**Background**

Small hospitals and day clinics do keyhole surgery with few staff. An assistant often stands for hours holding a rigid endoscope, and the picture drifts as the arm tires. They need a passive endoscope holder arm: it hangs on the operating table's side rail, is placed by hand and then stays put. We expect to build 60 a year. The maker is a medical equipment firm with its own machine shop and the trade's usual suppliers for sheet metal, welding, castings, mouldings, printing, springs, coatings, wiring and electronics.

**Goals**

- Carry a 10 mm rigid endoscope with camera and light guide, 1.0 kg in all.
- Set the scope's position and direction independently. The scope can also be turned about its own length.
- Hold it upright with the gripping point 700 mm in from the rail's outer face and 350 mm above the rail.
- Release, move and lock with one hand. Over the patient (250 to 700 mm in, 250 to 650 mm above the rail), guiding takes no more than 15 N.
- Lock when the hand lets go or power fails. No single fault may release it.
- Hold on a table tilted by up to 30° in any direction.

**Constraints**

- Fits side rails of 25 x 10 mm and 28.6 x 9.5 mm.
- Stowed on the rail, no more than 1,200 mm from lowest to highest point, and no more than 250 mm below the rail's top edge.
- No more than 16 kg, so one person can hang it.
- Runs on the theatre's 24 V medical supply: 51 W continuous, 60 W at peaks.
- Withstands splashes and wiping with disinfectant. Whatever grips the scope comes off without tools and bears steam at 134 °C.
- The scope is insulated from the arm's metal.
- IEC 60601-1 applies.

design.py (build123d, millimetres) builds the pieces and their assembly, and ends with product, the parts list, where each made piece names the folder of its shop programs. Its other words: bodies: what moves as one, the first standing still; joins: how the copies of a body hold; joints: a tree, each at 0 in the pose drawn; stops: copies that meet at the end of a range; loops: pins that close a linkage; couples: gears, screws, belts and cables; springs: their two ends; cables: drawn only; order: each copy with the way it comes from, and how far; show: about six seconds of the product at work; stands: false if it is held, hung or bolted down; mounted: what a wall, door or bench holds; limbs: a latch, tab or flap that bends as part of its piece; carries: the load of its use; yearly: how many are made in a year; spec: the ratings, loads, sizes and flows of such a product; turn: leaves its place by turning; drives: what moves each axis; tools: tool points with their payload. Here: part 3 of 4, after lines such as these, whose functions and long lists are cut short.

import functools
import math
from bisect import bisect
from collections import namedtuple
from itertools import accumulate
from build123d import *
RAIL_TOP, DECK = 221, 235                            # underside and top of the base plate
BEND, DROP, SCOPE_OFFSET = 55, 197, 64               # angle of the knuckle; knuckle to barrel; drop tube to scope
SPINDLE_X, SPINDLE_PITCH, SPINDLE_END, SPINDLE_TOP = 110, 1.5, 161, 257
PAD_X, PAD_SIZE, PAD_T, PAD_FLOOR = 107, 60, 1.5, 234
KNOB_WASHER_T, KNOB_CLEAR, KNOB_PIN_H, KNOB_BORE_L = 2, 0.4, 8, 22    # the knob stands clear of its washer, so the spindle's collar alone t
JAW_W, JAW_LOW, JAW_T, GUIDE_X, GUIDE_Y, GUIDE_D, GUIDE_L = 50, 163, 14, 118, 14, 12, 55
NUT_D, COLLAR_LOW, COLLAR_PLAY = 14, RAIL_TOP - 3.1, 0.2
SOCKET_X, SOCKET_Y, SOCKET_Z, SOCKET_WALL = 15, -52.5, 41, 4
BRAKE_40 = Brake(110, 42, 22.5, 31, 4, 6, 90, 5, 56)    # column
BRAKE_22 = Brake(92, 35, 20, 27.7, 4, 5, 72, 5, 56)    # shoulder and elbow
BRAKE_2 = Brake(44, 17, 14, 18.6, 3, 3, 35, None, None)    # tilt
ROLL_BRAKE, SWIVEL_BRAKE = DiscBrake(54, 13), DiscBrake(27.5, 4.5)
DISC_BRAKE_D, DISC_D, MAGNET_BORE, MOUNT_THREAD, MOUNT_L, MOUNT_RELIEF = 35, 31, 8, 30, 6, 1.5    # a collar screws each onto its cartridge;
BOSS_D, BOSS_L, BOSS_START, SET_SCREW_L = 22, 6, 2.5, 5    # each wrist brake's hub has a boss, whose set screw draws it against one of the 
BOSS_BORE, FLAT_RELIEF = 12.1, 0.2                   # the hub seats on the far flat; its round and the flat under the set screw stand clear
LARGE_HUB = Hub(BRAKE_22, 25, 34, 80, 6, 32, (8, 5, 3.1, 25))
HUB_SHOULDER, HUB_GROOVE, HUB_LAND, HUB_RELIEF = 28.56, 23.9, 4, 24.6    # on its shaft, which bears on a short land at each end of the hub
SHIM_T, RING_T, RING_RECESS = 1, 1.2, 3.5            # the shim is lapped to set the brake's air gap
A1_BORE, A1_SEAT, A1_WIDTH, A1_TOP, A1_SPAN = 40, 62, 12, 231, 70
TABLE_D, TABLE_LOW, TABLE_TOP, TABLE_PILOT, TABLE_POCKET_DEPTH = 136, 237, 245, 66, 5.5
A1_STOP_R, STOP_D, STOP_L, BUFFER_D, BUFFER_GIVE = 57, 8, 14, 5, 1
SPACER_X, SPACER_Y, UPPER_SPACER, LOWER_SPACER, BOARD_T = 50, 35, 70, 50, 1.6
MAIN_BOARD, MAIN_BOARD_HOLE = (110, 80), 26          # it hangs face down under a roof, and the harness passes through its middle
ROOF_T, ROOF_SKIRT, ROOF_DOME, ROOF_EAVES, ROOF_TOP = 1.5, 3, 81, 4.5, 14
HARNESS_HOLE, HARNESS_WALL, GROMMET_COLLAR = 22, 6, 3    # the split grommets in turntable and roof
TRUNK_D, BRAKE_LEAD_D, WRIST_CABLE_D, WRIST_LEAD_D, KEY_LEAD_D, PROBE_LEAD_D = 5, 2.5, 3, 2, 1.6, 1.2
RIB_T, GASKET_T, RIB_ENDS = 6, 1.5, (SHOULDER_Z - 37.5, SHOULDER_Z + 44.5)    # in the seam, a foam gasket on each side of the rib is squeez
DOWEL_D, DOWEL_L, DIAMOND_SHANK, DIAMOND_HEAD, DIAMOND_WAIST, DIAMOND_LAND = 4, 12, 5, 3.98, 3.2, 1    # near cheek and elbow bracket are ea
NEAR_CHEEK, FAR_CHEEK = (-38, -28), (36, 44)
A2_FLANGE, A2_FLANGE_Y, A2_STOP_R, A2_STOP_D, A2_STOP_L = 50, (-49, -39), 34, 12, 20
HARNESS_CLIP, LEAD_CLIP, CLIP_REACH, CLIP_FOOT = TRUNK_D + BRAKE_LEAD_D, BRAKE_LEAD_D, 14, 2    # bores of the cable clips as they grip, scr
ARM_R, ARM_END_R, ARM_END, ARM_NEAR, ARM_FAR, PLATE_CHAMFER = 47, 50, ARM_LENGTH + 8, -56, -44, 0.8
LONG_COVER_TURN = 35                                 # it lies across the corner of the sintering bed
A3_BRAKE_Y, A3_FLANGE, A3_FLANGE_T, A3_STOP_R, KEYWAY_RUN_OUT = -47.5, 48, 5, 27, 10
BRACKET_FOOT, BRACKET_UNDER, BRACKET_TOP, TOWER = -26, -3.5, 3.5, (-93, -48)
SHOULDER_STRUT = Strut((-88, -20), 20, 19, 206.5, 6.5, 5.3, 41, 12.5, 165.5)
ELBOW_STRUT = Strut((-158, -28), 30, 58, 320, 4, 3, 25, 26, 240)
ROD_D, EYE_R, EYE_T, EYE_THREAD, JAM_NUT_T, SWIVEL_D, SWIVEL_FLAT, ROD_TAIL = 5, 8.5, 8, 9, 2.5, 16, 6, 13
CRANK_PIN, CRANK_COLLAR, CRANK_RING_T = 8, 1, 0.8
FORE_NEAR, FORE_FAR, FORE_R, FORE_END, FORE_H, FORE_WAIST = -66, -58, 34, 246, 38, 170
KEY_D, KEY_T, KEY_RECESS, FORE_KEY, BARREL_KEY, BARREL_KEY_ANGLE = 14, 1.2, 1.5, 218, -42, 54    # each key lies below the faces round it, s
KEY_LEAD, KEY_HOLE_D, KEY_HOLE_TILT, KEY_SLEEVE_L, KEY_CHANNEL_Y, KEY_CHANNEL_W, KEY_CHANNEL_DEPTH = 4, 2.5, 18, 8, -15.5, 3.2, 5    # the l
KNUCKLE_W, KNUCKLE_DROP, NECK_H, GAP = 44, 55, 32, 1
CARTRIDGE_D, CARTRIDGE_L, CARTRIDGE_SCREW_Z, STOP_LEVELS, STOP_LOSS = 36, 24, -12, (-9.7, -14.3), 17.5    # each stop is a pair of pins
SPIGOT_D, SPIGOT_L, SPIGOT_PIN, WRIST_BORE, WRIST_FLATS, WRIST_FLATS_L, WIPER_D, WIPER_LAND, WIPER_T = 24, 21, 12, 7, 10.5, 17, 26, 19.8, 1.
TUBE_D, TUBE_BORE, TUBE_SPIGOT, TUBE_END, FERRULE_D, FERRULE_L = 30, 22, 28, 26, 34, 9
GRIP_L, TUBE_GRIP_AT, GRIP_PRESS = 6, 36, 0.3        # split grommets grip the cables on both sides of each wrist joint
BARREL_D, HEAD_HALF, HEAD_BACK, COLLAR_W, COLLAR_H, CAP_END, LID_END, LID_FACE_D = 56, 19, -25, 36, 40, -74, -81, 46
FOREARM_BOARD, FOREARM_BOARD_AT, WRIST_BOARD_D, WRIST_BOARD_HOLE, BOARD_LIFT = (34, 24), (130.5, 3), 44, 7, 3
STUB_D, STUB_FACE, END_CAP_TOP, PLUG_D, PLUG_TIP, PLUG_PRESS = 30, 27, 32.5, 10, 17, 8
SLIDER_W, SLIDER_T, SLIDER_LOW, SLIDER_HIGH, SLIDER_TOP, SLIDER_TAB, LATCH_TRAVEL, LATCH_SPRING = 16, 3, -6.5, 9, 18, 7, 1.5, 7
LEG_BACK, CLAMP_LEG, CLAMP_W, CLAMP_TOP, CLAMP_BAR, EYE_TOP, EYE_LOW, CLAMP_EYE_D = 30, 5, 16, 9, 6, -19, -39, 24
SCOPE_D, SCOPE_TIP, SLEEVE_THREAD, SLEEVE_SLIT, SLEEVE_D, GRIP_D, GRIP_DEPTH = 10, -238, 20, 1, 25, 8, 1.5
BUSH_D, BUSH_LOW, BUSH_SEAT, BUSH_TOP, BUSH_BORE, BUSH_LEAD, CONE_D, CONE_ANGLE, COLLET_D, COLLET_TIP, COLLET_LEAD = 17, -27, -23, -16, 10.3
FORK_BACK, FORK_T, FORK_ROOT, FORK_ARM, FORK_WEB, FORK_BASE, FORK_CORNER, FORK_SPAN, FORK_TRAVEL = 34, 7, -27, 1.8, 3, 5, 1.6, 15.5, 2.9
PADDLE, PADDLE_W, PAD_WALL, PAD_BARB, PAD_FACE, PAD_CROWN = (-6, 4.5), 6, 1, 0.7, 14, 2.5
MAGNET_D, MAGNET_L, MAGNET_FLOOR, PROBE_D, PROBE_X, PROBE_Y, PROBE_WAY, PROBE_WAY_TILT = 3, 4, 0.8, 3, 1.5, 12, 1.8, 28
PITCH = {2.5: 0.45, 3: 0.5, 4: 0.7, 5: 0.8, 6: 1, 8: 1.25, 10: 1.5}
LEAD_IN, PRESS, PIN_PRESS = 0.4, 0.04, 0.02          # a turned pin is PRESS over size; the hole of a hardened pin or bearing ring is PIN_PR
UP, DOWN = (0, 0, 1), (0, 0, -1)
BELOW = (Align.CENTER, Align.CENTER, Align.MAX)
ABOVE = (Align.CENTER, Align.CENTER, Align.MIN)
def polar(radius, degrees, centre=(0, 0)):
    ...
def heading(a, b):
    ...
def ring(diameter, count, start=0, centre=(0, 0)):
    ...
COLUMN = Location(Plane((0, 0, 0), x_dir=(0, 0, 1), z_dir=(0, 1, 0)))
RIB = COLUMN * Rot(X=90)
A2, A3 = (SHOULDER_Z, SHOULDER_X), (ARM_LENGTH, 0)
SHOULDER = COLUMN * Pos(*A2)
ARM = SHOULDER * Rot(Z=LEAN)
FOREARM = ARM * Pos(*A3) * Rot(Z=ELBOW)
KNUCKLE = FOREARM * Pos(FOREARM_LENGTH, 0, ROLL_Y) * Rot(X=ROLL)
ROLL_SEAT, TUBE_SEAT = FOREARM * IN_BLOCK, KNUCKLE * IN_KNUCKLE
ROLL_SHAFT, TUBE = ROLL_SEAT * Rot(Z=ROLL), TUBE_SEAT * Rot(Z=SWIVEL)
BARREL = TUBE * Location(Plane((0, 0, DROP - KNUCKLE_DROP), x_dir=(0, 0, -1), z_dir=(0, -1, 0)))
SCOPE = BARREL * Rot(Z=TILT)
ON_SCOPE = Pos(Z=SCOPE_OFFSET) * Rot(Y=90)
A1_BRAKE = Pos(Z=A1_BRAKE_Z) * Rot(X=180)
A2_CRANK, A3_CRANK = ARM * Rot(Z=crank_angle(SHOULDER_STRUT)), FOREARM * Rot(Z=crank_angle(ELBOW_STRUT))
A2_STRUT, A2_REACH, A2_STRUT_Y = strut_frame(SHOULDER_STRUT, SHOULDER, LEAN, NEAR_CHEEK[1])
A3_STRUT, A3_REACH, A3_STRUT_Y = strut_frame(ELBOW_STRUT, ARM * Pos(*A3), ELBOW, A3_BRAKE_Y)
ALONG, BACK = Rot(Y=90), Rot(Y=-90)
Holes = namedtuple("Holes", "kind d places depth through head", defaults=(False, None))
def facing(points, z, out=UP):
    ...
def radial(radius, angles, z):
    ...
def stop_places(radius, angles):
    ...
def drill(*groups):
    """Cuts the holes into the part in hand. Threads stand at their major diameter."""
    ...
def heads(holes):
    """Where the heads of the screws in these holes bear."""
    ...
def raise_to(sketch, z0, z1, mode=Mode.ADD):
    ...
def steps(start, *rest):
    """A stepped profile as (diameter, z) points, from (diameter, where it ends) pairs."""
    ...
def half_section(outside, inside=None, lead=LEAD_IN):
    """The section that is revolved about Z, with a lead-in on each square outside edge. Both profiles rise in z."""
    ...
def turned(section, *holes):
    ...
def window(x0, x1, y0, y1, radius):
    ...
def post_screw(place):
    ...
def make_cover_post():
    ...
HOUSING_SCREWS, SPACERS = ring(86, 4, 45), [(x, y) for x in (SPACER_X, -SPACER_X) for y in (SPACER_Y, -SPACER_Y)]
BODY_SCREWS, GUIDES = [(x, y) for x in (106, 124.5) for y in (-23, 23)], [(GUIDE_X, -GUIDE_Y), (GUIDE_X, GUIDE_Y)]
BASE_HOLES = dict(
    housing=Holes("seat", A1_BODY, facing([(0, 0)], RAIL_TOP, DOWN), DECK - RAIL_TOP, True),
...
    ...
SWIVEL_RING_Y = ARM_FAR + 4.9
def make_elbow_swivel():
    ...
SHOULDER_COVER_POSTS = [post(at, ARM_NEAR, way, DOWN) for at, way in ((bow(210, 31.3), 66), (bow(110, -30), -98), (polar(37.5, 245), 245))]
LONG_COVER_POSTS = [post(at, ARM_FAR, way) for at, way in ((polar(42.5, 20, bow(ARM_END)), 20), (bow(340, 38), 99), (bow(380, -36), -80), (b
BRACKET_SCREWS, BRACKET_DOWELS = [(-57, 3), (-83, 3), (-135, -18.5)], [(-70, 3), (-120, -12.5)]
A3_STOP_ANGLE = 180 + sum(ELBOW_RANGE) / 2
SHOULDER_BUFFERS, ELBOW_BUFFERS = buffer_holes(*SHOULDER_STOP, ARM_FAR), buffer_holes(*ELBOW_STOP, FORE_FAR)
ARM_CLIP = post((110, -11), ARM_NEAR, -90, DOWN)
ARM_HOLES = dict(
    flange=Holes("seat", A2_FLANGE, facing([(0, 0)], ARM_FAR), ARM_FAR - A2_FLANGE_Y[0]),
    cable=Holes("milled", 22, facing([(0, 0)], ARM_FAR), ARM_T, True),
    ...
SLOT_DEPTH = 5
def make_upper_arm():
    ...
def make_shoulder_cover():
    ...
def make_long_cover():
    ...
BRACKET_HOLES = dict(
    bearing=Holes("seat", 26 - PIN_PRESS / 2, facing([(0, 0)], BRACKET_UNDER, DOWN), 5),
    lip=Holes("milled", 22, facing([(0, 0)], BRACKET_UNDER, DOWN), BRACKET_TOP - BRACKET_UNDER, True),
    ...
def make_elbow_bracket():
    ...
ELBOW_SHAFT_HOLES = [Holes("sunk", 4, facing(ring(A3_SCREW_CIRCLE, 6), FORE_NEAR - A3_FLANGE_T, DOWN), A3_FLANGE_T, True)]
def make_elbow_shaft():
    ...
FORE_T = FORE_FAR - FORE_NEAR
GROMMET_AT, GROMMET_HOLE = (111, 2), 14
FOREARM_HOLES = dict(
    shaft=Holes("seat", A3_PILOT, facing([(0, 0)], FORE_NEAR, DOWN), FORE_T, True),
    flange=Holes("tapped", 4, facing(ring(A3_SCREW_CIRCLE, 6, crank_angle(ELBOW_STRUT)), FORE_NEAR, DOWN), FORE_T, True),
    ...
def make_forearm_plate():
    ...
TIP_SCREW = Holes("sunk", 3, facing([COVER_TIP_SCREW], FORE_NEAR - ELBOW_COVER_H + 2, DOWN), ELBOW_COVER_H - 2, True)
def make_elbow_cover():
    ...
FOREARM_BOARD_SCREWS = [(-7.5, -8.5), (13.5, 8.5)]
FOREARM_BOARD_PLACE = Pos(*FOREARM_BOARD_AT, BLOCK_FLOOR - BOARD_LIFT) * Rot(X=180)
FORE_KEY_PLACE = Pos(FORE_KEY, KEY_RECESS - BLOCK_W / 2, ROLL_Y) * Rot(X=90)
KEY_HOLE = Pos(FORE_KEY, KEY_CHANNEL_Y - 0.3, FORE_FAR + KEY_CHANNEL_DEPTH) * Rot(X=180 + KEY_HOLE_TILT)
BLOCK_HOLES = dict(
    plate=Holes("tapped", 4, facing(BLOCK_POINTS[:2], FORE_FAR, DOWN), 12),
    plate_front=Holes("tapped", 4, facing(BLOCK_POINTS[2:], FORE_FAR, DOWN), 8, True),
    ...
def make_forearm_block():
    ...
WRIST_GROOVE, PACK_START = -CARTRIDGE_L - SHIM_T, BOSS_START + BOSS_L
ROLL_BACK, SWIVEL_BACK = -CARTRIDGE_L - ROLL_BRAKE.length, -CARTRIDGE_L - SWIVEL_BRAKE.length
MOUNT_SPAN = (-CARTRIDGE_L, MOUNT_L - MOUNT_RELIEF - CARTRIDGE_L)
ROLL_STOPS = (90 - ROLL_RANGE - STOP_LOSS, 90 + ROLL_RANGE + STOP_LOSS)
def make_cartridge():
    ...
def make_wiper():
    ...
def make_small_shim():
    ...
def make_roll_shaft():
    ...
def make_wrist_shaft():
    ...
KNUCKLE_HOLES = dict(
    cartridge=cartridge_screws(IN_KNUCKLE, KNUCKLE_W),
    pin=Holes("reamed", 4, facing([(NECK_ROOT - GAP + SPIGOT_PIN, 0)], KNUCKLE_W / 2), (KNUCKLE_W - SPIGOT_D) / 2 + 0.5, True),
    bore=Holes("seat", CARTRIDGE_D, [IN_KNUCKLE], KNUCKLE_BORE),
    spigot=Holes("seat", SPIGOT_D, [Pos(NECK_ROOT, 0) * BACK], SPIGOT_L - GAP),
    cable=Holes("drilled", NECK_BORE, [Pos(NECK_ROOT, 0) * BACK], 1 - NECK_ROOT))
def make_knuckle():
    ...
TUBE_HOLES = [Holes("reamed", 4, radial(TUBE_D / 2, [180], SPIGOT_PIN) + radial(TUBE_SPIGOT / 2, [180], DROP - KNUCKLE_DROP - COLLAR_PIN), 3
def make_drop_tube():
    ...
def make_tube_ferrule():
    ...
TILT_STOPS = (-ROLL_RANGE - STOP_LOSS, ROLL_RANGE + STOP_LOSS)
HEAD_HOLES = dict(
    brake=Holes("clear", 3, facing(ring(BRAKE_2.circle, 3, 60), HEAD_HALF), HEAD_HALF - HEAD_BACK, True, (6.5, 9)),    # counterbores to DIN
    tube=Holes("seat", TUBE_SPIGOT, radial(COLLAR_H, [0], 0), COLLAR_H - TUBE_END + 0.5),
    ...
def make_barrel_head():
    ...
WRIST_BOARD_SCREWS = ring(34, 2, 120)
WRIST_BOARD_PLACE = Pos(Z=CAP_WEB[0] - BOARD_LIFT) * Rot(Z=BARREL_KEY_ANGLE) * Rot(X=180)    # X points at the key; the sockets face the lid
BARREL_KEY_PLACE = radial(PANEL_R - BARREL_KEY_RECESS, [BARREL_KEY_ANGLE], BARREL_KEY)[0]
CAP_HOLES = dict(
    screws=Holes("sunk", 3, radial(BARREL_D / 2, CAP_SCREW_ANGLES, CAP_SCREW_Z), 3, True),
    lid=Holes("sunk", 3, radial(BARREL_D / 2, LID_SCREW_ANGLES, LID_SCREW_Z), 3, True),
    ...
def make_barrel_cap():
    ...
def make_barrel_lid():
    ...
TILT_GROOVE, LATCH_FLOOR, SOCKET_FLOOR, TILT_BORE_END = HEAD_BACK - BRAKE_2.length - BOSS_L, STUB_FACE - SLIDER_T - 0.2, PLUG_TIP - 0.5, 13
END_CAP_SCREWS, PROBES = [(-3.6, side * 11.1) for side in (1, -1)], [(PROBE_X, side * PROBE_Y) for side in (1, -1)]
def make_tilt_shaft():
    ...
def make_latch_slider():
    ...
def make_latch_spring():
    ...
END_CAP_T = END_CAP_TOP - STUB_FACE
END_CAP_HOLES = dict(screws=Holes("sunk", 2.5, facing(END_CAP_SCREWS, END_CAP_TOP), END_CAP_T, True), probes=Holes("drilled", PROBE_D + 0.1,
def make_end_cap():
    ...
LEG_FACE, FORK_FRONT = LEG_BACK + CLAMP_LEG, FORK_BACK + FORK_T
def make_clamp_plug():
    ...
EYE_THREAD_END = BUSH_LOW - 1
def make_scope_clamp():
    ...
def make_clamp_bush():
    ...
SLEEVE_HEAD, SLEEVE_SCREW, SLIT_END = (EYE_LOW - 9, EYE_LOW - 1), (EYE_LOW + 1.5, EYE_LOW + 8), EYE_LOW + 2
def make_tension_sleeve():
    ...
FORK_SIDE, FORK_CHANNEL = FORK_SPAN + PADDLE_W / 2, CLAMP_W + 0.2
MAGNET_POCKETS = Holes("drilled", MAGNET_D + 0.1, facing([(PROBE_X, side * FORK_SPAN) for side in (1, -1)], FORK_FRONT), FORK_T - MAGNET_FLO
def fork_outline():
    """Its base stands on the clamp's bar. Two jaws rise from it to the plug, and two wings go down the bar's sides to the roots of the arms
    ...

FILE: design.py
def make_finger_fork():
    """Its channel sits over the clamp's leg. The magnets' pockets are blind toward the probes; each magnet is bonded in, and its pad covers the mouth."""
    with BuildPart() as fork:
        raise_to(fork_outline(), FORK_BACK, FORK_FRONT)
        raise_to(window(-50, 50, -FORK_CHANNEL / 2, FORK_CHANNEL / 2, 0), FORK_BACK, LEG_FACE, Mode.SUBTRACT)
        drill(MAGNET_POCKETS)
    return fork.part


PAD_L = PADDLE[1] - PADDLE[0] + 2 * PAD_WALL


def make_finger_pad():
    """A soft cap with a crowned face toward X. It is pushed over the end of an arm, and its barb catches under the paddle."""
    x, y = PADDLE_W / 2, FORK_T / 2
    with BuildPart() as pad:
        with BuildSketch():
            add(window(-x - PAD_WALL, x + PAD_WALL + 1, -y - PAD_WALL, y + PAD_WALL, PAD_WALL))
            with Locations((x + PAD_WALL + PAD_CROWN / 2, 0)):
                SlotOverall(PAD_FACE, PAD_CROWN, rotation=90)
        extrude(amount=PAD_L)
        fillet(pad.faces().sort_by(Axis.Z)[-1].edges(), 0.8)
        raise_to(window(-x, x, -y, y, 0), PAD_WALL, PAD_L - PAD_WALL, Mode.SUBTRACT)
        raise_to(window(PAD_BARB - x, x, -y, y, 0), 0, PAD_WALL, Mode.SUBTRACT)
    return pad.part


# ================================================================ circuit boards
MAIN_BOARD_PLACE = Pos(Z=BOARD_TOP) * Rot(X=180)
MAIN_PLUGS = dict(supply=(30, -8), column=(30, 6), shoulder=(-5, 22), elbow=(5, 22), trunk=(-30, 0))
FOREARM_PLUGS = dict(trunk=(-13.3, 2), wrist=(-6.6, 2.5), roll=(2, -7), swivel=(11.8, -7.5), key=(3.5, 7.8))
WRIST_PLUGS = dict(wrist=(-10, 2.5), tilt=(-8, -11), key=(12.5, 0), probe=(1, -10), switch=(1, 10))


def board(outline, screws, d, *holes):
    with BuildPart() as bare:
        extrude(outline, BOARD_T)
        drill(Holes("drilled", d, facing(screws, BOARD_T), BOARD_T, True), *holes)
    return bare.part


def board_outline(size):
    return window(-size[0] / 2, size[0] / 2, -size[1] / 2, size[1] / 2, 2)


def make_main_board():
    return board(board_outline(MAIN_BOARD), SPACERS, 4.3, Holes("milled", MAIN_BOARD_HOLE, facing([(0, 0)], BOARD_T), BOARD_T, True))


def make_forearm_board():
    return board(board_outline(FOREARM_BOARD), FOREARM_BOARD_SCREWS, 2.7)


def make_wrist_board():
    return board(Face(Wire.make_circle(WRIST_BOARD_D / 2)), WRIST_BOARD_SCREWS, 2.7, Holes("milled", WRIST_BOARD_HOLE, facing([(0, 0)], BOARD_T), BOARD_T, True))


# ================================================================ bought parts
def screw(d, length, head, socket):
    """head: its (diameter, z) points upward from the shank."""
    with BuildPart() as piece:
        revolve(half_section([(0.8 * d, -length), (d, 0.12 * d - length), *head], lead=0), Axis.Z)
        with BuildSketch(Plane.XY.offset(head[-1][1])):
            RegularPolygon(socket / 2, 6, major_radius=False)
        extrude(amount=-0.4 * d, mode=Mode.SUBTRACT)
    return piece.part


@functools.cache
def cap_screw(d, length):
    head = {2.5: 4.5, 3: 5.5, 4: 7, 5: 8.5}[d]
    return screw(d, length, [(d, 0), (head, 0), (head, d)], 0.8 * d)


@functools.cache
def sunk_screw(d, length):
    return screw(d, length, [(d, -0.62 * d), (2.24 * d, 0)], 0.64 * d)


@functools.cache
def button_screw(d, length):
    return screw(d, length, [(d, 0), (1.9 * d, 0), (1.9 * d, 0.1 * d), (1.5 * d, 0.35 * d), (0.8 * d, 0.55 * d)], 0.62 * d)


@functools.cache
def set_screw(d, length):
    return screw(d, length, [(d, 0)], d / 2)


def make_tapping_screw():
    return screw(2.9, 13, [(2.9, 0), (5.5, 0), (5.5, 1.2), (3.6, 2.4)], 2)


def cable_clip(bore):
    with BuildPart() as clip:
        with BuildSketch(Plane.XZ):
            add(window(-5, CLIP_REACH, 0, CLIP_FOOT, 0))
            with Locations((CLIP_REACH, bore / 2 + 1.05)):
                Circle(bore / 2 + 1)
                Circle(bore / 2, mode=Mode.SUBTRACT)
        extrude(amount=4.5, both=True)
        Cylinder(2.15, 2 * CLIP_FOOT, mode=Mode.SUBTRACT)
    return clip.part


@functools.cache
def dowel(d, length):
    return turned(half_section(steps(0, (d, length)), lead=0.1 * d))


def make_diamond_pin():
    """Its round shank is ground over size, and is pressed in with X toward the dowel. Its head bears on two lands across that line, and is relieved along it."""
    tip = math.sqrt(DIAMOND_HEAD ** 2 - DIAMOND_LAND ** 2) / 2 / (1 - DIAMOND_LAND / DIAMOND_WAIST)
    with BuildPart() as pin:
        revolve(half_section(steps(0, (DOWEL_D + PIN_PRESS, DIAMOND_SHANK), (DIAMOND_HEAD, DOWEL_L))), Axis.Z)
        with BuildSketch(Plane.XY.offset(DIAMOND_SHANK)):
            Circle(DOWEL_D)
            Polygon((DIAMOND_WAIST / 2, 0), (0, tip), (-DIAMOND_WAIST / 2, 0), (0, -tip), align=None, mode=Mode.SUBTRACT)
        extrude(amount=DOWEL_L, mode=Mode.SUBTRACT)
    return pin.part


@functools.cache
def sleeve(bore, d, length, lead=0):
    return turned(half_section(steps(0, (d, length)), steps(0, (bore, length)), lead))


def inner_ring(bore, d, width):
    return sleeve(bore, bore + 0.32 * (d - bore), width, 0.3)


def outer_ring(bore, d, width):
    return sleeve(bore + 0.32 * (d - bore) + 0.1, d, width, 0.3)


BEARINGS = {"6801": (12, 21, 5), "6803": (17, 26, 5), "6804": (20, 32, 7), "6805": (25, 37, 7), "71908": (A1_BORE, A1_SEAT, A1_WIDTH)}


def hexagon(flats, length, bore, stud=None):
    with BuildPart() as piece:
        with BuildSketch():
            RegularPolygon(flats / 2, 6, major_radius=False)
        extrude(amount=length)
        Cylinder(bore / 2, 10 if stud else length, align=ABOVE, mode=Mode.SUBTRACT)
        if stud:
            with Locations((0, 0, length)):
                Cylinder(bore / 2, stud, align=ABOVE)
    return piece.part


@functools.cache
def retaining_ring(groove, back, lug, thick):
    """DIN 471: widest at the back, with two pierced lugs at the gap."""
    lugs = [polar((groove + lug) / 2, 180 + side * math.degrees((lug + 0.6) / (groove + lug))) for side in (-1, 1)]
    with BuildPart() as clip:
        with BuildSketch():
            with Locations((0.27 * back, 0)):
                Circle(groove / 2 + 0.73 * back)
            with Locations(*lugs):
                Circle(lug / 2 + 0.1)
                Circle(lug / 4, mode=Mode.SUBTRACT)
            Circle(groove / 2, mode=Mode.SUBTRACT)
            add(window(-groove, 0, -0.5, 0.5, 0), mode=Mode.SUBTRACT)
        extrude(amount=thick)
    return clip.part


def make_rod_nut():
    with BuildPart() as nut:
        add(hexagon(8, 4.7, ROD_D))
        revolve(half_section([(7.5, 4.7), (6.4, 6.2)], steps(4.7, (ROD_D, 6.2)), lead=0), Axis.Z)
    return nut.part


def make_locknut():
    with BuildPart() as nut:
        revolve(half_section([(58, 0), (58, 6), (46.5, 9)], steps(0, (A1_BORE, 9))), Axis.Z)
        with PolarLocations(29, 4):
            Box(5, 6, 30, mode=Mode.SUBTRACT)
    return nut.part


@functools.cache
def parallel_key(hub):
    with BuildPart() as key:
        extrude(key_outline(hub), hub.key[1])
    return key.part


def brake_holes(brake):
    return dict(body=Holes("drilled", brake.size, facing(ring(brake.circle, brake.screws), 0, DOWN), 9),
                armature=Holes("drilled", brake.hub_size, facing(ring(brake.hub_circle or 0, 3, 60), brake.length), brake.length - brake.body - 0.5))


@functools.cache
def magnet_body(brake):
    outside = steps(0, (brake.d, brake.body - 3), (brake.d - 2, brake.body))
    return turned(half_section(outside, steps(0, (brake.bore, brake.body))), brake_holes(brake)["body"])


@functools.cache
def armature(brake):
    """Plate, flat spring and carrier, drawn closed on the magnet body as they are without power."""
    plate = brake.body + 0.5 * (brake.length - brake.body)
    outside = steps(brake.body, (brake.d - 2, plate), (brake.d - 12, brake.length))
    if brake.hub_size:
        return turned(half_section(outside, steps(brake.body, (brake.bore, brake.length))), brake_holes(brake)["armature"])
    end = brake.length + BOSS_L
    return flatted_hub(half_section(steps(0, (14.8, brake.body)) + outside + steps(brake.length, (BOSS_D, end))), end - WRIST_FLATS_L + 0.2, TILT_SET_HOLE)


def set_hole(boss_start):
    return Holes("tapped", 3, radial(BOSS_D / 2, [90], boss_start + BOSS_L / 2), (BOSS_D - WRIST_FLATS) / 2, True)


DISC_SET_HOLE, TILT_SET_HOLE = set_hole(BOSS_START), set_hole(BRAKE_2.length)


def flatted_hub(section, flats_start, set_screw_hole):
    """Its bore has two flats from flats_start on. The one under the set screw is relieved, so the hub slides on either way round and seats on the other."""
    with BuildPart() as hub:
        revolve(section, Axis.Z)
        Cylinder(BOSS_BORE / 2, flats_start, align=ABOVE, mode=Mode.SUBTRACT)
        with BuildSketch():
            Circle(BOSS_BORE / 2)
            add(window(-BOSS_BORE, BOSS_BORE, -WRIST_FLATS / 2, WRIST_FLATS / 2 + FLAT_RELIEF, 0), mode=Mode.INTERSECT)
        extrude(amount=50, mode=Mode.SUBTRACT)
        drill(set_screw_hole)
    return hub.part


def disc_brake_body(brake):
    """Collar, end plate with a window for the set screw, the room of the discs, and armature, spring and magnet."""
    mouth = 0.5 - MOUNT_L
    bore = steps(mouth, (MOUNT_THREAD, 0), (19, BOSS_START - 0.2), (BOSS_D + 0.2, PACK_START), (DISC_D + 0.4, PACK_START + brake.pack), (MAGNET_BORE, brake.length))
    return turned(half_section(steps(mouth, (DISC_BRAKE_D, brake.length)), bore),
                  Holes("clear", 3, radial(DISC_BRAKE_D / 2, [90], BOSS_START + BOSS_L / 2), (DISC_BRAKE_D - BOSS_D) / 2, True))


def disc_brake_rotor(brake):
    return flatted_hub(half_section(steps(BOSS_START, (BOSS_D, PACK_START), (DISC_D, PACK_START + brake.pack))), BOSS_START, DISC_SET_HOLE)


def make_knob():
    with BuildPart() as knob:
        revolve(half_section([(18, 0), (18, 16), (44, 22), (50, 25), (50, 29), (44, 32)], steps(0, (10, KNOB_BORE_L), (0, 32))), Axis.Z)
        with PolarLocations(28, 7):
            Cylinder(8.5, 40, align=ABOVE, mode=Mode.SUBTRACT)
        drill(Holes("drilled", 3, radial(10, [90], KNOB_PIN_H), 20, True))
    return knob.part


def make_supply_socket():
    return turned(half_section(steps(-19, (9, -16), (12, 0), (14, 1.5)), steps(-19, (0, -8), (9, 1.5))))


# Where the cables lie in each split grommet: x, y and diameter. The holes are drawn as the cables stretch them.
IN_HARNESS = dict(trunk=(0, 2.5, TRUNK_D), shoulder=(-3.5, -3, BRAKE_LEAD_D), elbow=(3.5, -3, BRAKE_LEAD_D))
IN_ROLL = dict(wrist=(0, -1.4, WRIST_CABLE_D), swivel=(0, 1.9, WRIST_LEAD_D))
IN_TILT = dict(probe=(0, -1.2, PROBE_LEAD_D), switch=(0, 1.2, PROBE_LEAD_D))


def split_grommet(outside, cables):
    return turned(half_section(outside, lead=0), *(Holes("drilled", d, facing([(x, y)], outside[-1][1]), outside[-1][1] - outside[0][1], True) for x, y, d in cables))


def make_harness_grommet():
    return split_grommet(steps(-HARNESS_WALL - 1.5, (HARNESS_HOLE + 3, -HARNESS_WALL), (HARNESS_HOLE, 0), (HARNESS_HOLE + 6, GROMMET_COLLAR)), IN_HARNESS.values())


def make_roll_grommet():
    return split_grommet(steps(-GRIP_L, (MAGNET_BORE + GRIP_PRESS, 0), (MAGNET_BORE + 3, 1)), IN_ROLL.values())


def make_tube_grommet():
    return split_grommet(steps(0, (TUBE_BORE + GRIP_PRESS, GRIP_L)), [(0, 0, WRIST_CABLE_D)])


def make_probe_grommet():
    return split_grommet(steps(-1, (WRIST_BOARD_HOLE + 2, 0), (WRIST_BOARD_HOLE, BOARD_T), (WRIST_BOARD_HOLE + 2, BOARD_T + 1)), IN_TILT.values())

def make_grommet():
    """Its mouth flares where the trunk bends into it."""
    return turned(half_section(steps(-1.5, (17, 0), (GROMMET_HOLE, FORE_T), (17, FORE_T + 1.5)), [(10, -1.5), *steps(FORE_T - 3, (TRUNK_D, FORE_T + 1.5))], lead=0))


def make_release_key():
    return turned(half_section([(KEY_D, 0), (KEY_D, KEY_T - 0.5), (KEY_D - 3, KEY_T - 0.1), (5, KEY_T)], lead=0))


LIGHT_POST = Pos(0, 0, 12) * Rot(Y=35)


def make_endoscope():
    with BuildPart() as scope:
        revolve(half_section([*steps(SCOPE_TIP, (SCOPE_D, BUSH_TOP), (14, -8), (20, 22)), (15, 32), (15, 46), (31.75, 54), (31.75, 58)]), Axis.Z)
        with Locations(LIGHT_POST):
            Cylinder(4.5, 28, align=ABOVE)
    return scope.part


def make_camera_head():
    return turned(half_section([(34, 49), (38, 52), (38, 64), (30, 70), (29, 92), (27, 94), (27, 142), (22, 149), (10, 151), (6, 185)], steps(49, (31.75, 58), (0, 185))))


def make_light_guide():
    with BuildPart() as guide:
        with BuildLine(Plane.XZ):
            FilletPolyline(polar(28, 55, (0, 12)), polar(44, 55, (0, 12)), (polar(44, 55)[0], 150), radius=20)
        with BuildSketch(Plane(LIGHT_POST * Pos(Z=28))):
            Circle(4)
        sweep()
        with Locations(LIGHT_POST * Pos(Z=25)):
            Cylinder(5.5, 10, align=ABOVE)
            Cylinder(4.5, 3, align=ABOVE, mode=Mode.SUBTRACT)
        with Locations((polar(44, 55)[0], 0, 150)):
            Cylinder(6, 55, align=BELOW)
    return guide.part


# ================================================================ where the copies stand
ELBOW_AXIS = ARM * Pos(*A3)
A2_BRAKE, A3_BRAKE = SHOULDER * Pos(Z=NEAR_CHEEK[1]) * Rot(Z=45), ELBOW_AXIS * Pos(Z=A3_BRAKE_Y) * Rot(Z=A3_STOP_ANGLE - 45)
A2_KEYED, A3_KEYED = A2_CRANK * Pos(Z=NEAR_CHEEK[1]), A3_CRANK * Pos(Z=A3_BRAKE_Y)
KEYED = (A2_KEYED, A3_KEYED, A1_KEYED)
A6_BRAKE = BARREL * Pos(Z=HEAD_BACK) * Rot(X=180) * Rot(Z=60)
A6_ARMATURE = SCOPE * Pos(Z=HEAD_BACK) * Rot(X=180)
CARTRIDGES, WRIST_SHAFTS = (ROLL_SEAT, TUBE_SEAT), (ROLL_SHAFT, TUBE)
DISC_BRAKE = Pos(Z=-CARTRIDGE_L) * Rot(X=180)
STRUTS = ((A2_STRUT, A2_REACH, SHOULDER_STRUT), (A3_STRUT, A3_REACH, ELBOW_STRUT))
SEATS = {"71908": [Pos(Z=A1_TOP - A1_WIDTH), Pos(Z=A1_LOW)],
         "6805": [SHOULDER * Pos(Z=NEAR_CHEEK[1] - 7), ELBOW_AXIS * Pos(Z=A3_BRAKE_Y - 7)],
         "6804": [SHOULDER * Pos(Z=FAR_CHEEK[0])],
         "6803": [ELBOW_AXIS * Pos(Z=BRACKET_UNDER), *(c * Pos(Z=-7) for c in CARTRIDGES), BARREL * Pos(Z=HEAD_HALF - 7)],
         "6801": [*(c * Pos(Z=-CARTRIDGE_L) for c in CARTRIDGES), BARREL * Pos(Z=HEAD_BACK)]}
POSTS = [*FOOT_POSTS, *(COLUMN * p for p in CHEEK_POSTS), *(ARM * p for p in SHOULDER_COVER_POSTS + LONG_COVER_POSTS)]
STOP_PINS = [Pos(-A1_STOP_R, 0, TABLE_TOP - STOP_L), ELBOW_AXIS * Pos(*polar(A3_STOP_R, A3_STOP_ANGLE), FORE_FAR - SLOT_DEPTH + 0.5)]
BUFFERS = [frame * p * Pos(Z=-BUFFER_D) for frame, holes in ((ARM, SHOULDER_BUFFERS), (FOREARM, ELBOW_BUFFERS)) for p in holes.places]
CLIPS = [*(COLUMN * p for p in CHEEK_CLIPS), ARM * ARM_CLIP, COLUMN * BRAKE_LEAD_CLIP]
SHAFT_PINS = [frame * p for frame, angle in ((ROLL_SHAFT, 90), (TUBE, 90), (SCOPE, 0)) for p in stop_places(WRIST_BORE / 2, [angle])]
CARTRIDGE_PINS = [frame * p for frame, angles in ((ROLL_SEAT, ROLL_STOPS), (TUBE_SEAT, [270])) for p in stop_places(9.5, angles)]
HEAD_PINS = [BARREL * p for p in stop_places(9.5, TILT_STOPS)]
NECK_PIN = KNUCKLE * KNUCKLE_HOLES["pin"].places[0] * Pos(Z=-14)
TUBE_PINS = [TUBE * TUBE_HOLES[0].places[0] * Pos(Z=-6.1), BARREL * HEAD_HOLES["pin"].places[0] * Pos(Z=-6)]
CHEEK_PINS = facing(CHEEK_DOWELS, TABLE_TOP - DIAMOND_SHANK)
BRACKET_PINS = [ELBOW_AXIS * p * Rot(Z=heading(*BRACKET_DOWELS)) for p in facing(BRACKET_DOWELS, ARM_FAR - DIAMOND_SHANK)]
KNOB_PIN = radial(-9, [90], KNOB_PIN_Z)[0]
CRANK_PINS = [frame * Pos(Z=-EYE_T / 2 - 0.1 - CRANK_COLLAR) for frame, _, _ in STRUTS]
SPINDLE = Pos(SPINDLE_X, 0)
SPINDLE_WASHER = SPINDLE * Pos(Z=SPINDLE_END) * Rot(X=180)
SMALL_RINGS = [ELBOW_AXIS * Pos(*ELBOW_STRUT.swivel, SWIVEL_RING_Y - 1), *(shaft * Pos(Z=WRIST_GROOVE - 1) for shaft in WRIST_SHAFTS), SCOPE * Pos(Z=TILT_GROOVE - 1)]
WRIST_HUBS = ((ROLL_SHAFT * DISC_BRAKE, DISC_SET_HOLE), (TUBE * DISC_BRAKE, DISC_SET_HOLE), (A6_ARMATURE, TILT_SET_HOLE))
GASKETS = [RIB * Pos(Z=RIB_T / 2), RIB * Pos(Z=-RIB_T / 2 - GASKET_T)]
ROOF = Pos(Z=BOARD_TOP)
ROLL_GRIPS = [ROLL_SEAT * Pos(Z=ROLL_BACK) * Rot(Y=180), ROLL_SHAFT * Pos(Z=SPIGOT_L)]
TUBE_GRIP = TUBE * Pos(Z=DROP - KNUCKLE_DROP - TUBE_GRIP_AT - GRIP_L)
FINGER_PADS = [SCOPE * Location(Plane((PADDLE[0] - PAD_WALL, side * FORK_SPAN, FORK_BACK + FORK_T / 2), x_dir=(0, side, 0), z_dir=(1, 0, 0))) for side in (1, -1)]
PROBE_PLACES = [SCOPE * Pos(*at, STUB_FACE) for at in PROBES]
BOARD_SPOTS = [*(FOREARM * FOREARM_BOARD_PLACE * p for p in facing(FOREARM_BOARD_SCREWS, BOARD_T)), *(BARREL * WRIST_BOARD_PLACE * p for p in facing(WRIST_BOARD_SCREWS, BOARD_T))]


def on(frame, *groups):
    return [frame * place for holes in groups for place in heads(holes)]


SCREWS = {
    "Housing screw": ("ISO10642", 6, 25, on(Pos(), BASE_HOLES["housing_screws"])),
    "Clamp screw": ("ISO10642", 6, 25, on(Pos(), BASE_HOLES["body_screws"])),
    "Spindle screw": ("ISO7380", 5, 10, [SPINDLE_WASHER * Pos(Z=1.2)]),
    "Brake plate screw": ("ISO10642", 5, 10, on(Pos(), HOUSING_HOLES["plate"])),
    "Column brake screw": ("ISO10642", 6, 12, on(Pos(), BRAKE_PLATE_HOLES["brake"])),
    "Tub screw": ("ISO7380", 4, 12, on(Pos(), TUB_SCREWS)),
    "Turntable screw": ("ISO10642", 5, 12, on(Pos(), TURNTABLE_HOLES["shaft"])),
    "Foot screw": ("ISO7380", 5, 16, on(Pos(), TURNTABLE_HOLES["cheeks"])),
    "Cheek screw": ("ISO10642", 5, 16, on(COLUMN, NEAR_CHEEK_HOLES["spacers"], FAR_CHEEK_HOLES["spacers"])),
    "Rib screw": ("ISO10642", 3, 16, on(COLUMN, NEAR_CHEEK_HOLES["rib"], FAR_CHEEK_HOLES["rib"])),
    "Shoulder brake screw": ("ISO10642", 5, 16, on(COLUMN, NEAR_CHEEK_HOLES["brake"])),
    "Large hub screw": ("ISO10642", 5, 12, [p for frame in KEYED for p in on(frame, hub_holes(LARGE_HUB)["armature"])]),
    "Clip screw": ("ISO7380", 4, 8, [p * Pos(Z=CLIP_FOOT) for p in CLIPS]),
    "Cover screw": ("ISO10642", 3, 10, [post_screw(p) for p in POSTS]),
    "Shoulder screw": ("ISO4762", 5, 16, on(ARM, ARM_HOLES["shoulder"])),
    "Elbow brake screw": ("ISO10642", 5, 16, on(ARM, ARM_HOLES["brake_screws"])),
    "Bracket screw": ("ISO4762", 5, 25, on(ELBOW_AXIS, BRACKET_HOLES["tower"], BRACKET_HOLES["foot"])),
    "Elbow screw": ("ISO10642", 4, 12, on(A3_CRANK, *ELBOW_SHAFT_HOLES)),
    "Block screw": ("ISO7380", 4, 16, on(FOREARM, FOREARM_HOLES["block"])[:2]),
    "Short block screw": ("ISO7380", 4, 10, on(FOREARM, FOREARM_HOLES["block"])[2:]),
    "Elbow cover screw": ("ISO10642", 3, 20, on(FOREARM, TIP_SCREW)),
    "Board screw": ("ISO4762", 2.5, 10, BOARD_SPOTS),
    "Cartridge screw": ("ISO10642", 4, 8, on(FOREARM, BLOCK_HOLES["cartridge"])),
    "Knuckle screw": ("ISO10642", 4, 10, on(KNUCKLE, KNUCKLE_HOLES["cartridge"])),
    "Tilt brake screw": ("ISO4762", 3, 40, on(BARREL, HEAD_HOLES["brake"])),
    "Barrel cap screw": ("ISO10642", 3, 8, on(BARREL, CAP_HOLES["screws"])),
    "Lid screw": ("ISO10642", 3, 6, on(BARREL, CAP_HOLES["lid"])),
    "Hub set screw": ("ISO4026", 3, SET_SCREW_L, [frame * hole.places[0] * Pos(Z=SET_SCREW_L - hole.depth) for frame, hole in WRIST_HUBS]),
    "End cap screw": ("ISO10642", 2.5, 10, on(SCOPE, END_CAP_HOLES["screws"]))}


def screws(name):
    standard, d, length, places = SCREWS[name]
    shape = {"ISO10642": sunk_screw, "ISO4762": cap_screw, "ISO7380": button_screw, "ISO4026": set_screw}[standard](d, length)
    return [place * shape for place in places]


def all_at(places, piece):
    return [place * piece for place in places]


def guide_places(frame, reach, strut):
    return [frame * Pos(reach + SWIVEL_FLAT, 0) * ALONG, frame * Pos(strut.seat + strut.flange, 0) * BACK]


if __name__ == "__main__":
    assembly = Compound(children=[
        Location() * make_base_plate(),  # Base plate-1
        Pos(PAD_X, 0, PAD_FLOOR) * make_knob_pad(),  # Knob pad-1
        Location() * make_clamp_body(),  # Clamp body-1
        Location() * make_clamp_jaw(),  # Clamp jaw-1
        SPINDLE * make_clamp_nut(),  # Clamp nut-1
        SPINDLE * make_spindle(),  # Spindle-1
        SPINDLE * Pos(Z=COLLAR_LOW - SHIM_T) * make_thrust_washer(),  # Thrust washer-1
        SPINDLE_WASHER * sleeve(5.3, 15, 1.2),  # Spindle washer-1
        SPINDLE * Pos(Z=PAD_FLOOR) * sleeve(10.5, 20, KNOB_WASHER_T),  # Knob washer-1
        SPINDLE * Pos(Z=KNOB_FOOT) * make_knob(),  # Knob-1
        SPINDLE * KNOB_PIN * dowel(3, 18),  # Knob pin-1
        *all_at(facing(GUIDES, RAIL_TOP, DOWN), dowel(GUIDE_D, GUIDE_L)),  # Jaw guide
        Location() * make_tub(),  # Tub-1
        SOCKET * make_supply_socket(),  # Supply socket-1
        SOCKET * Pos(Z=-SOCKET_WALL - 2.5) * hexagon(14, 2.5, 12),  # Socket nut-1
        *all_at(facing(SPACERS, BOARD_TOP + ROOF_T), hexagon(7, UPPER_SPACER, 4, 7)),  # Upper spacer
        *all_at(facing(SPACERS, SPACER_FOOT), hexagon(7, LOWER_SPACER, 4, 8)),  # Lower spacer
        MAIN_BOARD_PLACE * make_main_board(),  # Main board-1
        ROOF * make_board_roof(),  # Board roof-1
        *all_at([Pos(Z=TABLE_TOP), ROOF * Pos(Z=ROOF_TOP)], make_harness_grommet()),  # Harness grommet
        Location() * make_column_housing(),  # Column housing-1
        Location() * make_brake_plate(),  # Brake plate-1
        Location() * make_column_shaft(),  # Column shaft-1
        Pos(Z=A1_LOW - 9) * make_locknut(),  # Locknut-1
        Location() * make_column_seal(),  # Column seal-1
        Location() * make_turntable(),  # Turntable-1
        COLUMN * make_near_cheek(),  # Near cheek-1
        COLUMN * make_far_cheek(),  # Far cheek-1
        *all_at([COLUMN * Pos(*p) for p in CHEEK_SPACERS], make_cheek_spacer()),  # Cheek spacer
        CHEEK_PINS[0] * dowel(DOWEL_D, DOWEL_L),  # Cheek dowel-1
        *all_at([CHEEK_PINS[1], BRACKET_PINS[1]], make_diamond_pin()),  # Diamond pin
        RIB * make_near_rib(),  # Near rib-1
        RIB * make_far_rib(),  # Far rib-1
        *all_at(GASKETS, make_near_gasket()),  # Near gasket
        *all_at(GASKETS, make_far_gasket()),  # Far gasket
        COLUMN * make_front_shell(),  # Front shell-1
        COLUMN * make_rear_shell(),  # Rear shell-1
        *all_at(POSTS, make_cover_post()),  # Cover post
        *all_at(STOP_PINS, dowel(STOP_D, STOP_L)),  # Stop pin
        COLUMN * Pos(*A2_STOP, ARM_FAR - SLOT_DEPTH + 0.5) * dowel(A2_STOP_D, A2_STOP_L),  # Shoulder stop pin-1
        *all_at(BUFFERS, dowel(BUFFER_D, BUFFER_D)),  # Buffer
        *all_at(CLIPS[:3], cable_clip(HARNESS_CLIP)),  # Harness clip
        CLIPS[3] * cable_clip(LEAD_CLIP),  # Lead clip-1
        A2_CRANK * make_shoulder_shaft(),  # Shoulder shaft-1
        *all_at([A2_BRAKE, A3_BRAKE], magnet_body(BRAKE_22)),  # Brake 92 body
        *all_at(KEYED[:2], armature(BRAKE_22)),  # Brake 92 armature
        A1_BRAKE * Rot(Z=45) * magnet_body(BRAKE_40),  # Brake 110 body-1
        A1_BRAKE * armature(BRAKE_40),  # Brake 110 armature-1
        *all_at(KEYED, make_large_hub()),  # Large hub
        *all_at(KEYED, make_large_shim()),  # Large shim
        *all_at([A2_KEYED * key_place(LARGE_HUB), A3_KEYED * key_place(LARGE_HUB, KEYWAY_RUN_OUT), A1_KEYED * key_place(LARGE_HUB)], parallel_key(LARGE_HUB)),  # Large key
        *all_at([k * Pos(Z=hub_end(LARGE_HUB)) for k in KEYED], retaining_ring(HUB_GROOVE, 3, 4.4, RING_T)),  # Retaining ring 25
        *all_at(CRANK_PINS, make_crank_pin()),  # Crank pin
        *all_at([p * Pos(Z=CRANK_GROOVE + 0.1) for p in CRANK_PINS], retaining_ring(7.6, 1.5, 3.2, CRANK_RING_T)),  # Retaining ring 8
        A2_STRUT * make_rod_eye(),  # Rod eye-1
        A3_STRUT * make_rod_hook(),  # Rod hook-1
        *all_at([f * Pos(s.eye, 0) * ALONG * Rot(Z=30) for f, _, s in STRUTS], hexagon(8, JAM_NUT_T, ROD_D)),  # Jam nut
        A2_STRUT * ALONG * make_shoulder_rod(),  # Shoulder rod-1
        A3_STRUT * ALONG * make_elbow_rod(),  # Elbow rod-1
        A2_STRUT * Pos(A2_REACH, 0) * make_shoulder_swivel(),  # Shoulder swivel-1
        A3_STRUT * Pos(A3_REACH, 0) * make_elbow_swivel(),  # Elbow swivel-1
        *all_at(guide_places(*STRUTS[0]), make_shoulder_guide()),  # Shoulder guide
        *all_at(guide_places(*STRUTS[1]), make_elbow_guide()),  # Elbow guide
        A2_STRUT * Pos(SHOULDER_STRUT.seat, 0) * BACK * make_shoulder_spring(),  # Shoulder spring-1
        A3_STRUT * Pos(ELBOW_STRUT.seat, 0) * BACK * make_elbow_spring(),  # Elbow spring-1
        *all_at([f * Pos(s.seat + s.flange, 0) * ALONG for f, _, s in STRUTS], sleeve(5.3, 15, 1.2)),  # Rod washer
        *all_at([f * Pos(s.seat + s.flange + 1.2, 0) * ALONG for f, _, s in STRUTS], make_rod_nut()),  # Rod nut
        ARM * make_upper_arm(),  # Upper arm-1
        ARM * make_shoulder_seal(),  # Shoulder seal-1
        ARM * make_shoulder_cover(),  # Shoulder cover-1
        ARM * Rot(Z=-LONG_COVER_TURN) * make_long_cover(),  # Long cover-1
        ELBOW_AXIS * make_elbow_bracket(),  # Elbow bracket-1
        BRACKET_PINS[0] * Pos(Z=DIAMOND_SHANK - DOWEL_L / 2) * dowel(DOWEL_D, DOWEL_L),  # Bracket dowel-1
        A3_CRANK * make_elbow_shaft(),  # Elbow shaft-1
        FOREARM * make_forearm_plate(),  # Forearm plate-1
        FOREARM * Pos(*GROMMET_AT, FORE_NEAR) * make_grommet(),  # Grommet-1
        FOREARM * make_elbow_cover(),  # Elbow cover-1
        on(FOREARM, FOREARM_HOLES["root"])[0] * make_tapping_screw(),  # Tapping screw-1
        FOREARM * make_forearm_block(),  # Forearm block-1
        FOREARM * FOREARM_BOARD_PLACE * make_forearm_board(),  # Forearm board-1
        *all_at([p * Pos(Z=-BOARD_T - BOARD_LIFT) for p in BOARD_SPOTS], sleeve(2.7, 5, BOARD_LIFT)),  # Board spacer
        *all_at([FOREARM * FORE_KEY_PLACE, BARREL * BARREL_KEY_PLACE], make_release_key()),  # Release key
        FOREARM * KEY_HOLE * Pos(Z=-KEY_SLEEVE_L) * sleeve(KEY_LEAD_D, KEY_HOLE_D, KEY_SLEEVE_L),  # Lead sleeve-1
        *all_at(CARTRIDGES, make_cartridge()),  # Cartridge
        ROLL_SHAFT * make_roll_shaft(),  # Roll shaft-1
        TUBE * make_wrist_shaft(),  # Wrist shaft-1
        *all_at([*(c * Pos(Z=-WIPER_T) for c in CARTRIDGES), BARREL * Pos(Z=HEAD_HALF - WIPER_T)], make_wiper()),  # Wiper
        ROLL_SHAFT * DISC_BRAKE * disc_brake_body(ROLL_BRAKE),  # Roll brake body-1
        ROLL_SHAFT * DISC_BRAKE * disc_brake_rotor(ROLL_BRAKE),  # Roll brake rotor-1
        TUBE * DISC_BRAKE * disc_brake_body(SWIVEL_BRAKE),  # Disc brake body-1
        TUBE * DISC_BRAKE * disc_brake_rotor(SWIVEL_BRAKE),  # Disc brake rotor-1
        *all_at(SMALL_RINGS, retaining_ring(11.5, 1.8, 3.3, 1)),  # Retaining ring 12
        *all_at([shaft * Pos(Z=WRIST_GROOVE) for shaft in WRIST_SHAFTS], make_small_shim()),  # Small shim
        *all_at(ROLL_GRIPS, make_roll_grommet()),  # Roll grommet
        *all_at(SHAFT_PINS, dowel(3, 8)),  # Shaft pin
        *all_at(CARTRIDGE_PINS, dowel(3, 8)),  # Cartridge pin
        KNUCKLE * make_knuckle(),  # Knuckle-1
        NECK_PIN * dowel(4, 14),  # Neck pin-1
        TUBE * make_drop_tube(),  # Drop tube-1
        TUBE * Pos(Z=DROP - KNUCKLE_DROP - COLLAR_H - FERRULE_L) * make_tube_ferrule(),  # Tube ferrule-1
        TUBE_GRIP * make_tube_grommet(),  # Tube grommet-1
        *all_at(TUBE_PINS, dowel(4, 6)),  # Tube pin
        BARREL * make_barrel_head(),  # Barrel head-1
        *all_at(HEAD_PINS, dowel(3, 18)),  # Head pin
        BARREL * make_barrel_cap(),  # Barrel cap-1
        BARREL * make_barrel_lid(),  # Barrel lid-1
        BARREL * WRIST_BOARD_PLACE * make_wrist_board(),  # Wrist board-1
        BARREL * WRIST_BOARD_PLACE * make_probe_grommet(),  # Probe grommet-1
        A6_BRAKE * magnet_body(BRAKE_2),  # Brake 44 body-1
        A6_ARMATURE * armature(BRAKE_2),  # Brake 44 armature-1
        SCOPE * make_tilt_shaft(),  # Tilt shaft-1
        PROBE_PLACES[0] * dowel(PROBE_D, END_CAP_T),  # Hall probe-1
        PROBE_PLACES[1] * dowel(PROBE_D, END_CAP_T),  # Hall switch-1
        SCOPE * Pos(Z=STUB_FACE - SLIDER_T) * make_latch_slider(),  # Latch slider-1
        SCOPE * Pos(SLIDER_LOW, 0, LATCH_FLOOR + 1.6) * BACK * make_latch_spring(),  # Latch spring-1
        SCOPE * make_end_cap(),  # End cap-1
        SCOPE * make_scope_clamp(),  # Scope clamp-1
        SCOPE * make_clamp_plug(),  # Clamp plug-1
        SCOPE * ON_SCOPE * make_clamp_bush(),  # Clamp bush-1
        SCOPE * make_finger_fork(),  # Finger fork-1

        *all_at(FINGER_PADS, make_finger_pad()),  # Finger pad
        *all_at([SCOPE * p * Pos(Z=-MAGNET_POCKETS.depth) for p in MAGNET_POCKETS.places], dowel(MAGNET_D, MAGNET_L)),  # Magnet
        SCOPE * ON_SCOPE * make_tension_sleeve(),  # Tension sleeve-1
        SCOPE * ON_SCOPE * make_endoscope(),  # Endoscope-1
        SCOPE * ON_SCOPE * make_camera_head(),  # Camera head-1
        SCOPE * ON_SCOPE * make_light_guide(),  # Light guide-1
        *all_at(SEATS["71908"], inner_ring(*BEARINGS["71908"])),  # Bearing 71908 inner
        *all_at(SEATS["71908"], outer_ring(*BEARINGS["71908"])),  # Bearing 71908 outer
        *all_at(SEATS["6805"], inner_ring(*BEARINGS["6805"])),  # Bearing 6805 inner
        *all_at(SEATS["6805"], outer_ring(*BEARINGS["6805"])),  # Bearing 6805 outer
        *all_at(SEATS["6804"], inner_ring(*BEARINGS["6804"])),  # Bearing 6804 inner
        *all_at(SEATS["6804"], outer_ring(*BEARINGS["6804"])),  # Bearing 6804 outer
        *all_at(SEATS["6803"], inner_ring(*BEARINGS["6803"])),  # Bearing 6803 inner
        *all_at(SEATS["6803"], outer_ring(*BEARINGS["6803"])),  # Bearing 6803 outer
        *all_at(SEATS["6801"], inner_ring(*BEARINGS["6801"])),  # Bearing 6801 inner
        *all_at(SEATS["6801"], outer_ring(*BEARINGS["6801"])),  # Bearing 6801 outer
        *screws("Housing screw"),  # Housing screw
        *screws("Clamp screw"),  # Clamp screw
        *screws("Spindle screw"),  # Spindle screw
        *screws("Brake plate screw"),  # Brake plate screw
        *screws("Column brake screw"),  # Column brake screw
        *screws("Tub screw"),  # Tub screw
        *screws("Turntable screw"),  # Turntable screw
        *screws("Foot screw"),  # Foot screw
        *screws("Cheek screw"),  # Cheek screw
        *screws("Rib screw"),  # Rib screw
        *screws("Shoulder brake screw"),  # Shoulder brake screw
        *screws("Large hub screw"),  # Large hub screw
        *screws("Clip screw"),  # Clip screw
        *screws("Cover screw"),  # Cover screw
        *screws("Shoulder screw"),  # Shoulder screw
        *screws("Elbow brake screw"),  # Elbow brake screw
        *screws("Bracket screw"),  # Bracket screw
        *screws("Elbow screw"),  # Elbow screw
        *screws("Block screw"),  # Block screw
        *screws("Short block screw"),  # Short block screw
        *screws("Elbow cover screw"),  # Elbow cover screw
        *screws("Board screw"),  # Board screw
        *screws("Cartridge screw"),  # Cartridge screw
        *screws("Knuckle screw"),  # Knuckle screw
        *screws("Tilt brake screw"),  # Tilt brake screw
        *screws("Barrel cap screw"),  # Barrel cap screw
        *screws("Lid screw"),  # Lid screw
        *screws("Hub set screw"),  # Hub set screw
        *screws("End cap screw"),  # End cap screw
    ])


# ================================================================ the product
def spot(frame, x=0, y=0, z=0):
    return [round(v, 3) for v in (frame * Pos(x, y, z)).position]


def way(frame, x=0, y=0, z=1):
    return [round(v, 5) for v in ((frame * Pos(x, y, z)).position - frame.position).normalized()]


def n(name, *numbers):
    """Copies of a piece: the first, one by its number, or a run from one number to another."""
    numbers = numbers or (1,)
    return [f"{name}-{k}" for k in range(numbers[0], numbers[-1] + 1)]


def one(*names):
    return [f"{name}-1" for name in names]


def every(*names):
    return [copy for name in names for copy in n(name, 1, len(SCREWS[name][3]))]


def bearing(kind, number=1):
    return n(f"Bearing {kind} inner", number) + n(f"Bearing {kind} outer", number)


def put(copies, frame=None, travel=40, toward=(0, 0, 1), **more):
    return {"put": copies, **({"from": way(frame, *toward), "travel": travel} if frame else {}), **more}


def each(name, places, *numbers, travel=25):
    """A step for each copy, from the way that its place points."""
    return [put([copy], places[int(copy.rpartition("-")[2]) - 1], travel) for copy in n(name, *(numbers or (1, len(places))))]


def drive(name, *numbers):
    """Screws go in along their own axes, those that point the same way in one step."""
    _, _, length, places = SCREWS[name]
    ways = {}
    for step in each(name, places, *numbers, travel=length + 32):
        ways.setdefault(tuple(round(v, 3) for v in step["from"]), {**step, "put": []})["put"] += step["put"]
    return list(ways.values())


def made(material, finish, **more):
    return {"material": material, "finish": finish, **more}


def thread(male, d, pitch, start, end):
    return {"male": male, "d": d, "pitch": pitch, "from": list(start), "to": list(end)}


def tapped(*groups):
    return [thread(False, h.d, PITCH[h.d], spot(p), spot(p, z=-h.depth)) for h in groups for p in h.places]


def along_z(male, d, pitch, span):
    return [thread(male, d, pitch, (0, 0, span[0]), (0, 0, span[1]))]


def rod_threads(strut):
    start, end = rod_span(strut)
    return along_z(True, ROD_D, PITCH[ROD_D], (start, start + ROD_THREADS[0])) + along_z(True, ROD_D, PITCH[ROD_D], (end, end - ROD_THREADS[1]))


def unit(name, grams, finish="steel", **more):
    return {"bought": name, "grams": grams, "finish": finish, "material": "steel", **more}


ALU, HARD_ALU, STAINLESS, ACETAL, BRONZE = "aluminium 6061-T6", "aluminium 7075-T6", "stainless steel 303", "acetal (POM)", "phosphor bronze"
WHITE, BLACK, GREY, BRIGHT = "#efefec paint", "#303032 anodised aluminium", "#66676a anodised aluminium", "aluminium"
MADE = {
    "Base plate": made(ALU, "#dcdcdc anodised aluminium"), "Knob pad": made("ABS", "#454545 plastic"), "Clamp body": made(ALU, BRIGHT),
    "Clamp jaw": made(HARD_ALU, "#dcdcdc anodised aluminium"), "Clamp nut": made(BRONZE, "bronze", threads=along_z(False, 10, SPINDLE_PITCH, (SPINDLE_END, JAW_TOP))),
    "Spindle": made(STAINLESS, "stainless steel", threads=along_z(True, 10, SPINDLE_PITCH, SPINDLE_THREAD)), "Thrust washer": made(BRONZE, "bronze"),
    "Tub": made("PA12", "#262424 paint"), "Main board": made("FR4", "green"), "Column housing": made(ALU, BRIGHT), "Brake plate": made(ALU, BRIGHT),
    "Column shaft": made(HARD_ALU, BRIGHT), "Column seal": made("PTFE", "white plastic", flexible=True), "Large hub": made(HARD_ALU, BRIGHT),
    "Rod hook": made(BRONZE, "bronze", threads=tapped(eye_holes(ELBOW_STRUT)["rod"])), "Large shim": made(STAINLESS, "stainless steel"),
    "Turntable": made(ALU, BRIGHT), "Near cheek": made(ALU, BRIGHT), "Far cheek": made(ALU, BRIGHT), "Cheek spacer": made(ALU, BRIGHT),
    "Near rib": made("aluminium 5052-H32", BLACK), "Far rib": made("aluminium 5052-H32", BLACK),
    "Front shell": made("PA12", WHITE), "Rear shell": made("PA12", WHITE), "Cover post": made(ALU, BRIGHT),
    "Shoulder shaft": made(HARD_ALU, BRIGHT), "Crank pin": made("stainless steel 420", "stainless steel"),
    "Rod eye": made(BRONZE, "bronze", threads=tapped(eye_holes(SHOULDER_STRUT)["rod"])),
    "Shoulder rod": made("stainless steel 304", "stainless steel", threads=rod_threads(SHOULDER_STRUT)),
    "Elbow rod": made("stainless steel 304", "stainless steel", threads=rod_threads(ELBOW_STRUT)),
    "Shoulder swivel": made(BRONZE, "bronze"), "Elbow swivel": made(BRONZE, "bronze"),
    "Shoulder guide": made(ACETAL, "white plastic"), "Elbow guide": made(ACETAL, "white plastic"),
    "Shoulder spring": made("spring steel", "blackened steel"), "Elbow spring": made("spring steel", "blackened steel"),
    "Upper arm": made(ALU, "#3a3938 anodised aluminium"), "Shoulder cover": made("PA12", WHITE), "Long cover": made("PA12", WHITE),
    "Elbow bracket": made(ALU, BRIGHT), "Elbow shaft": made(HARD_ALU, BRIGHT),
    "Forearm plate": made(ALU, BLACK), "Elbow cover": made("PA12", WHITE), "Forearm block": made(ALU, BLACK), "Forearm board": made("FR4", "green"),
    "Cartridge": made(ALU, BRIGHT, threads=along_z(True, MOUNT_THREAD, 1, MOUNT_SPAN)),
    "Wrist shaft": made(HARD_ALU, BRIGHT), "Wiper": made("PTFE", "white plastic", flexible=True),
    "Knuckle": made(ALU, BLACK), "Drop tube": made(ALU, "#88898c anodised aluminium"), "Barrel head": made(ALU, BLACK), "Barrel cap": made(ALU, GREY),
    "Wrist board": made("FR4", "green"), "Tilt shaft": made(STAINLESS, "stainless steel"), "Latch slider": made("stainless steel 304", "stainless steel"),
    "Latch spring": made("stainless steel 304", "stainless steel"), "End cap": made(STAINLESS, "stainless steel"),
    "Scope clamp": made("stainless steel 316", "stainless steel", threads=[thread(False, SLEEVE_THREAD, 1, spot(ON_SCOPE, z=EYE_LOW), spot(ON_SCOPE, z=EYE_THREAD_END))]),
    "Clamp plug": made("stainless steel 316", "stainless steel"), "Finger pad": made("silicone", "#f0f0ec plastic"),
    "Tension sleeve": made("PPSU", "black plastic", threads=along_z(True, SLEEVE_THREAD, 1, SLEEVE_SCREW)), "Clamp bush": made("PPSU", "white plastic"),
    "Barrel lid": made(ALU, GREY), "Roll shaft": made(HARD_ALU, BRIGHT), "Finger fork": made("PPSU", "white plastic"), "Small shim": made(STAINLESS, "stainless steel"),
    "Board roof": made("PA12", "white plastic"), "Near gasket": made("foam", "black rubber"), "Far gasket": made("foam", "black rubber"),
    "Shoulder seal": made("TPU", "black rubber"), "Tube ferrule": made(ALU, GREY)}

# The permanent-magnet brakes have catalogue sizes, torques and powers. With the rated 1 kg on a level table, the worst poses leave 16 Nm to the shoulder's brake and 13 Nm to the elbow's
# beside their springs, 3.5 Nm to the roll's and 0.7 Nm to the swivel's. The stretched arm has a moment of 41 Nm about the column, whose brake takes half of it on a table
# tilted by 30 degrees. The same tilt can put 20.5 + 7 = 27.5 Nm on the shoulder's brake, more than its 22 Nm, so a stronger one must replace it.
# The multi-disc brakes have discs of 31 x 21 on flat springs, so no backlash, and a friction of 0.3 at a radius of 13. A wave spring lies in the mouth of the coil's slot,
# and the armature, 34 across, in a non-magnetic shell. The pulls are those of a mild-steel pot, saturation and leakage included, with the coil at 60 C.
# Roll: 12 faces under 150 N; a coil of 20 x 29 x 21 with 910 ampere-turns pulls 190 N over the gap of 0.5.
# Swivel: 4 faces under 130 N; a coil of 19 x 30 x 7 with 390 ampere-turns pulls over 200 N over the gap of 0.2.
BRAKE_NAMES = {110: "permanent-magnet brake 110x31, 40 Nm, 24 V 24 W", 92: "permanent-magnet brake 92x27.7, 22 Nm, 24 V 19 W", 44: "permanent-magnet brake 44x18.6, 2.5 Nm, 24 V 9 W",
               "roll": "spring-applied multi-disc brake 35x54, 7 Nm, 24 V, 28 W to open and 3 W to hold", "swivel": "spring-applied multi-disc brake 35x27.5, 2 Nm, 24 V, 13 W to open and 1.5 W to hold"}
BRAKE_COLLAR = along_z(False, MOUNT_THREAD, 1, (0.5 - MOUNT_L, 0))
SCOPE_SET = "rigid endoscope 10 mm with camera head and light guide"
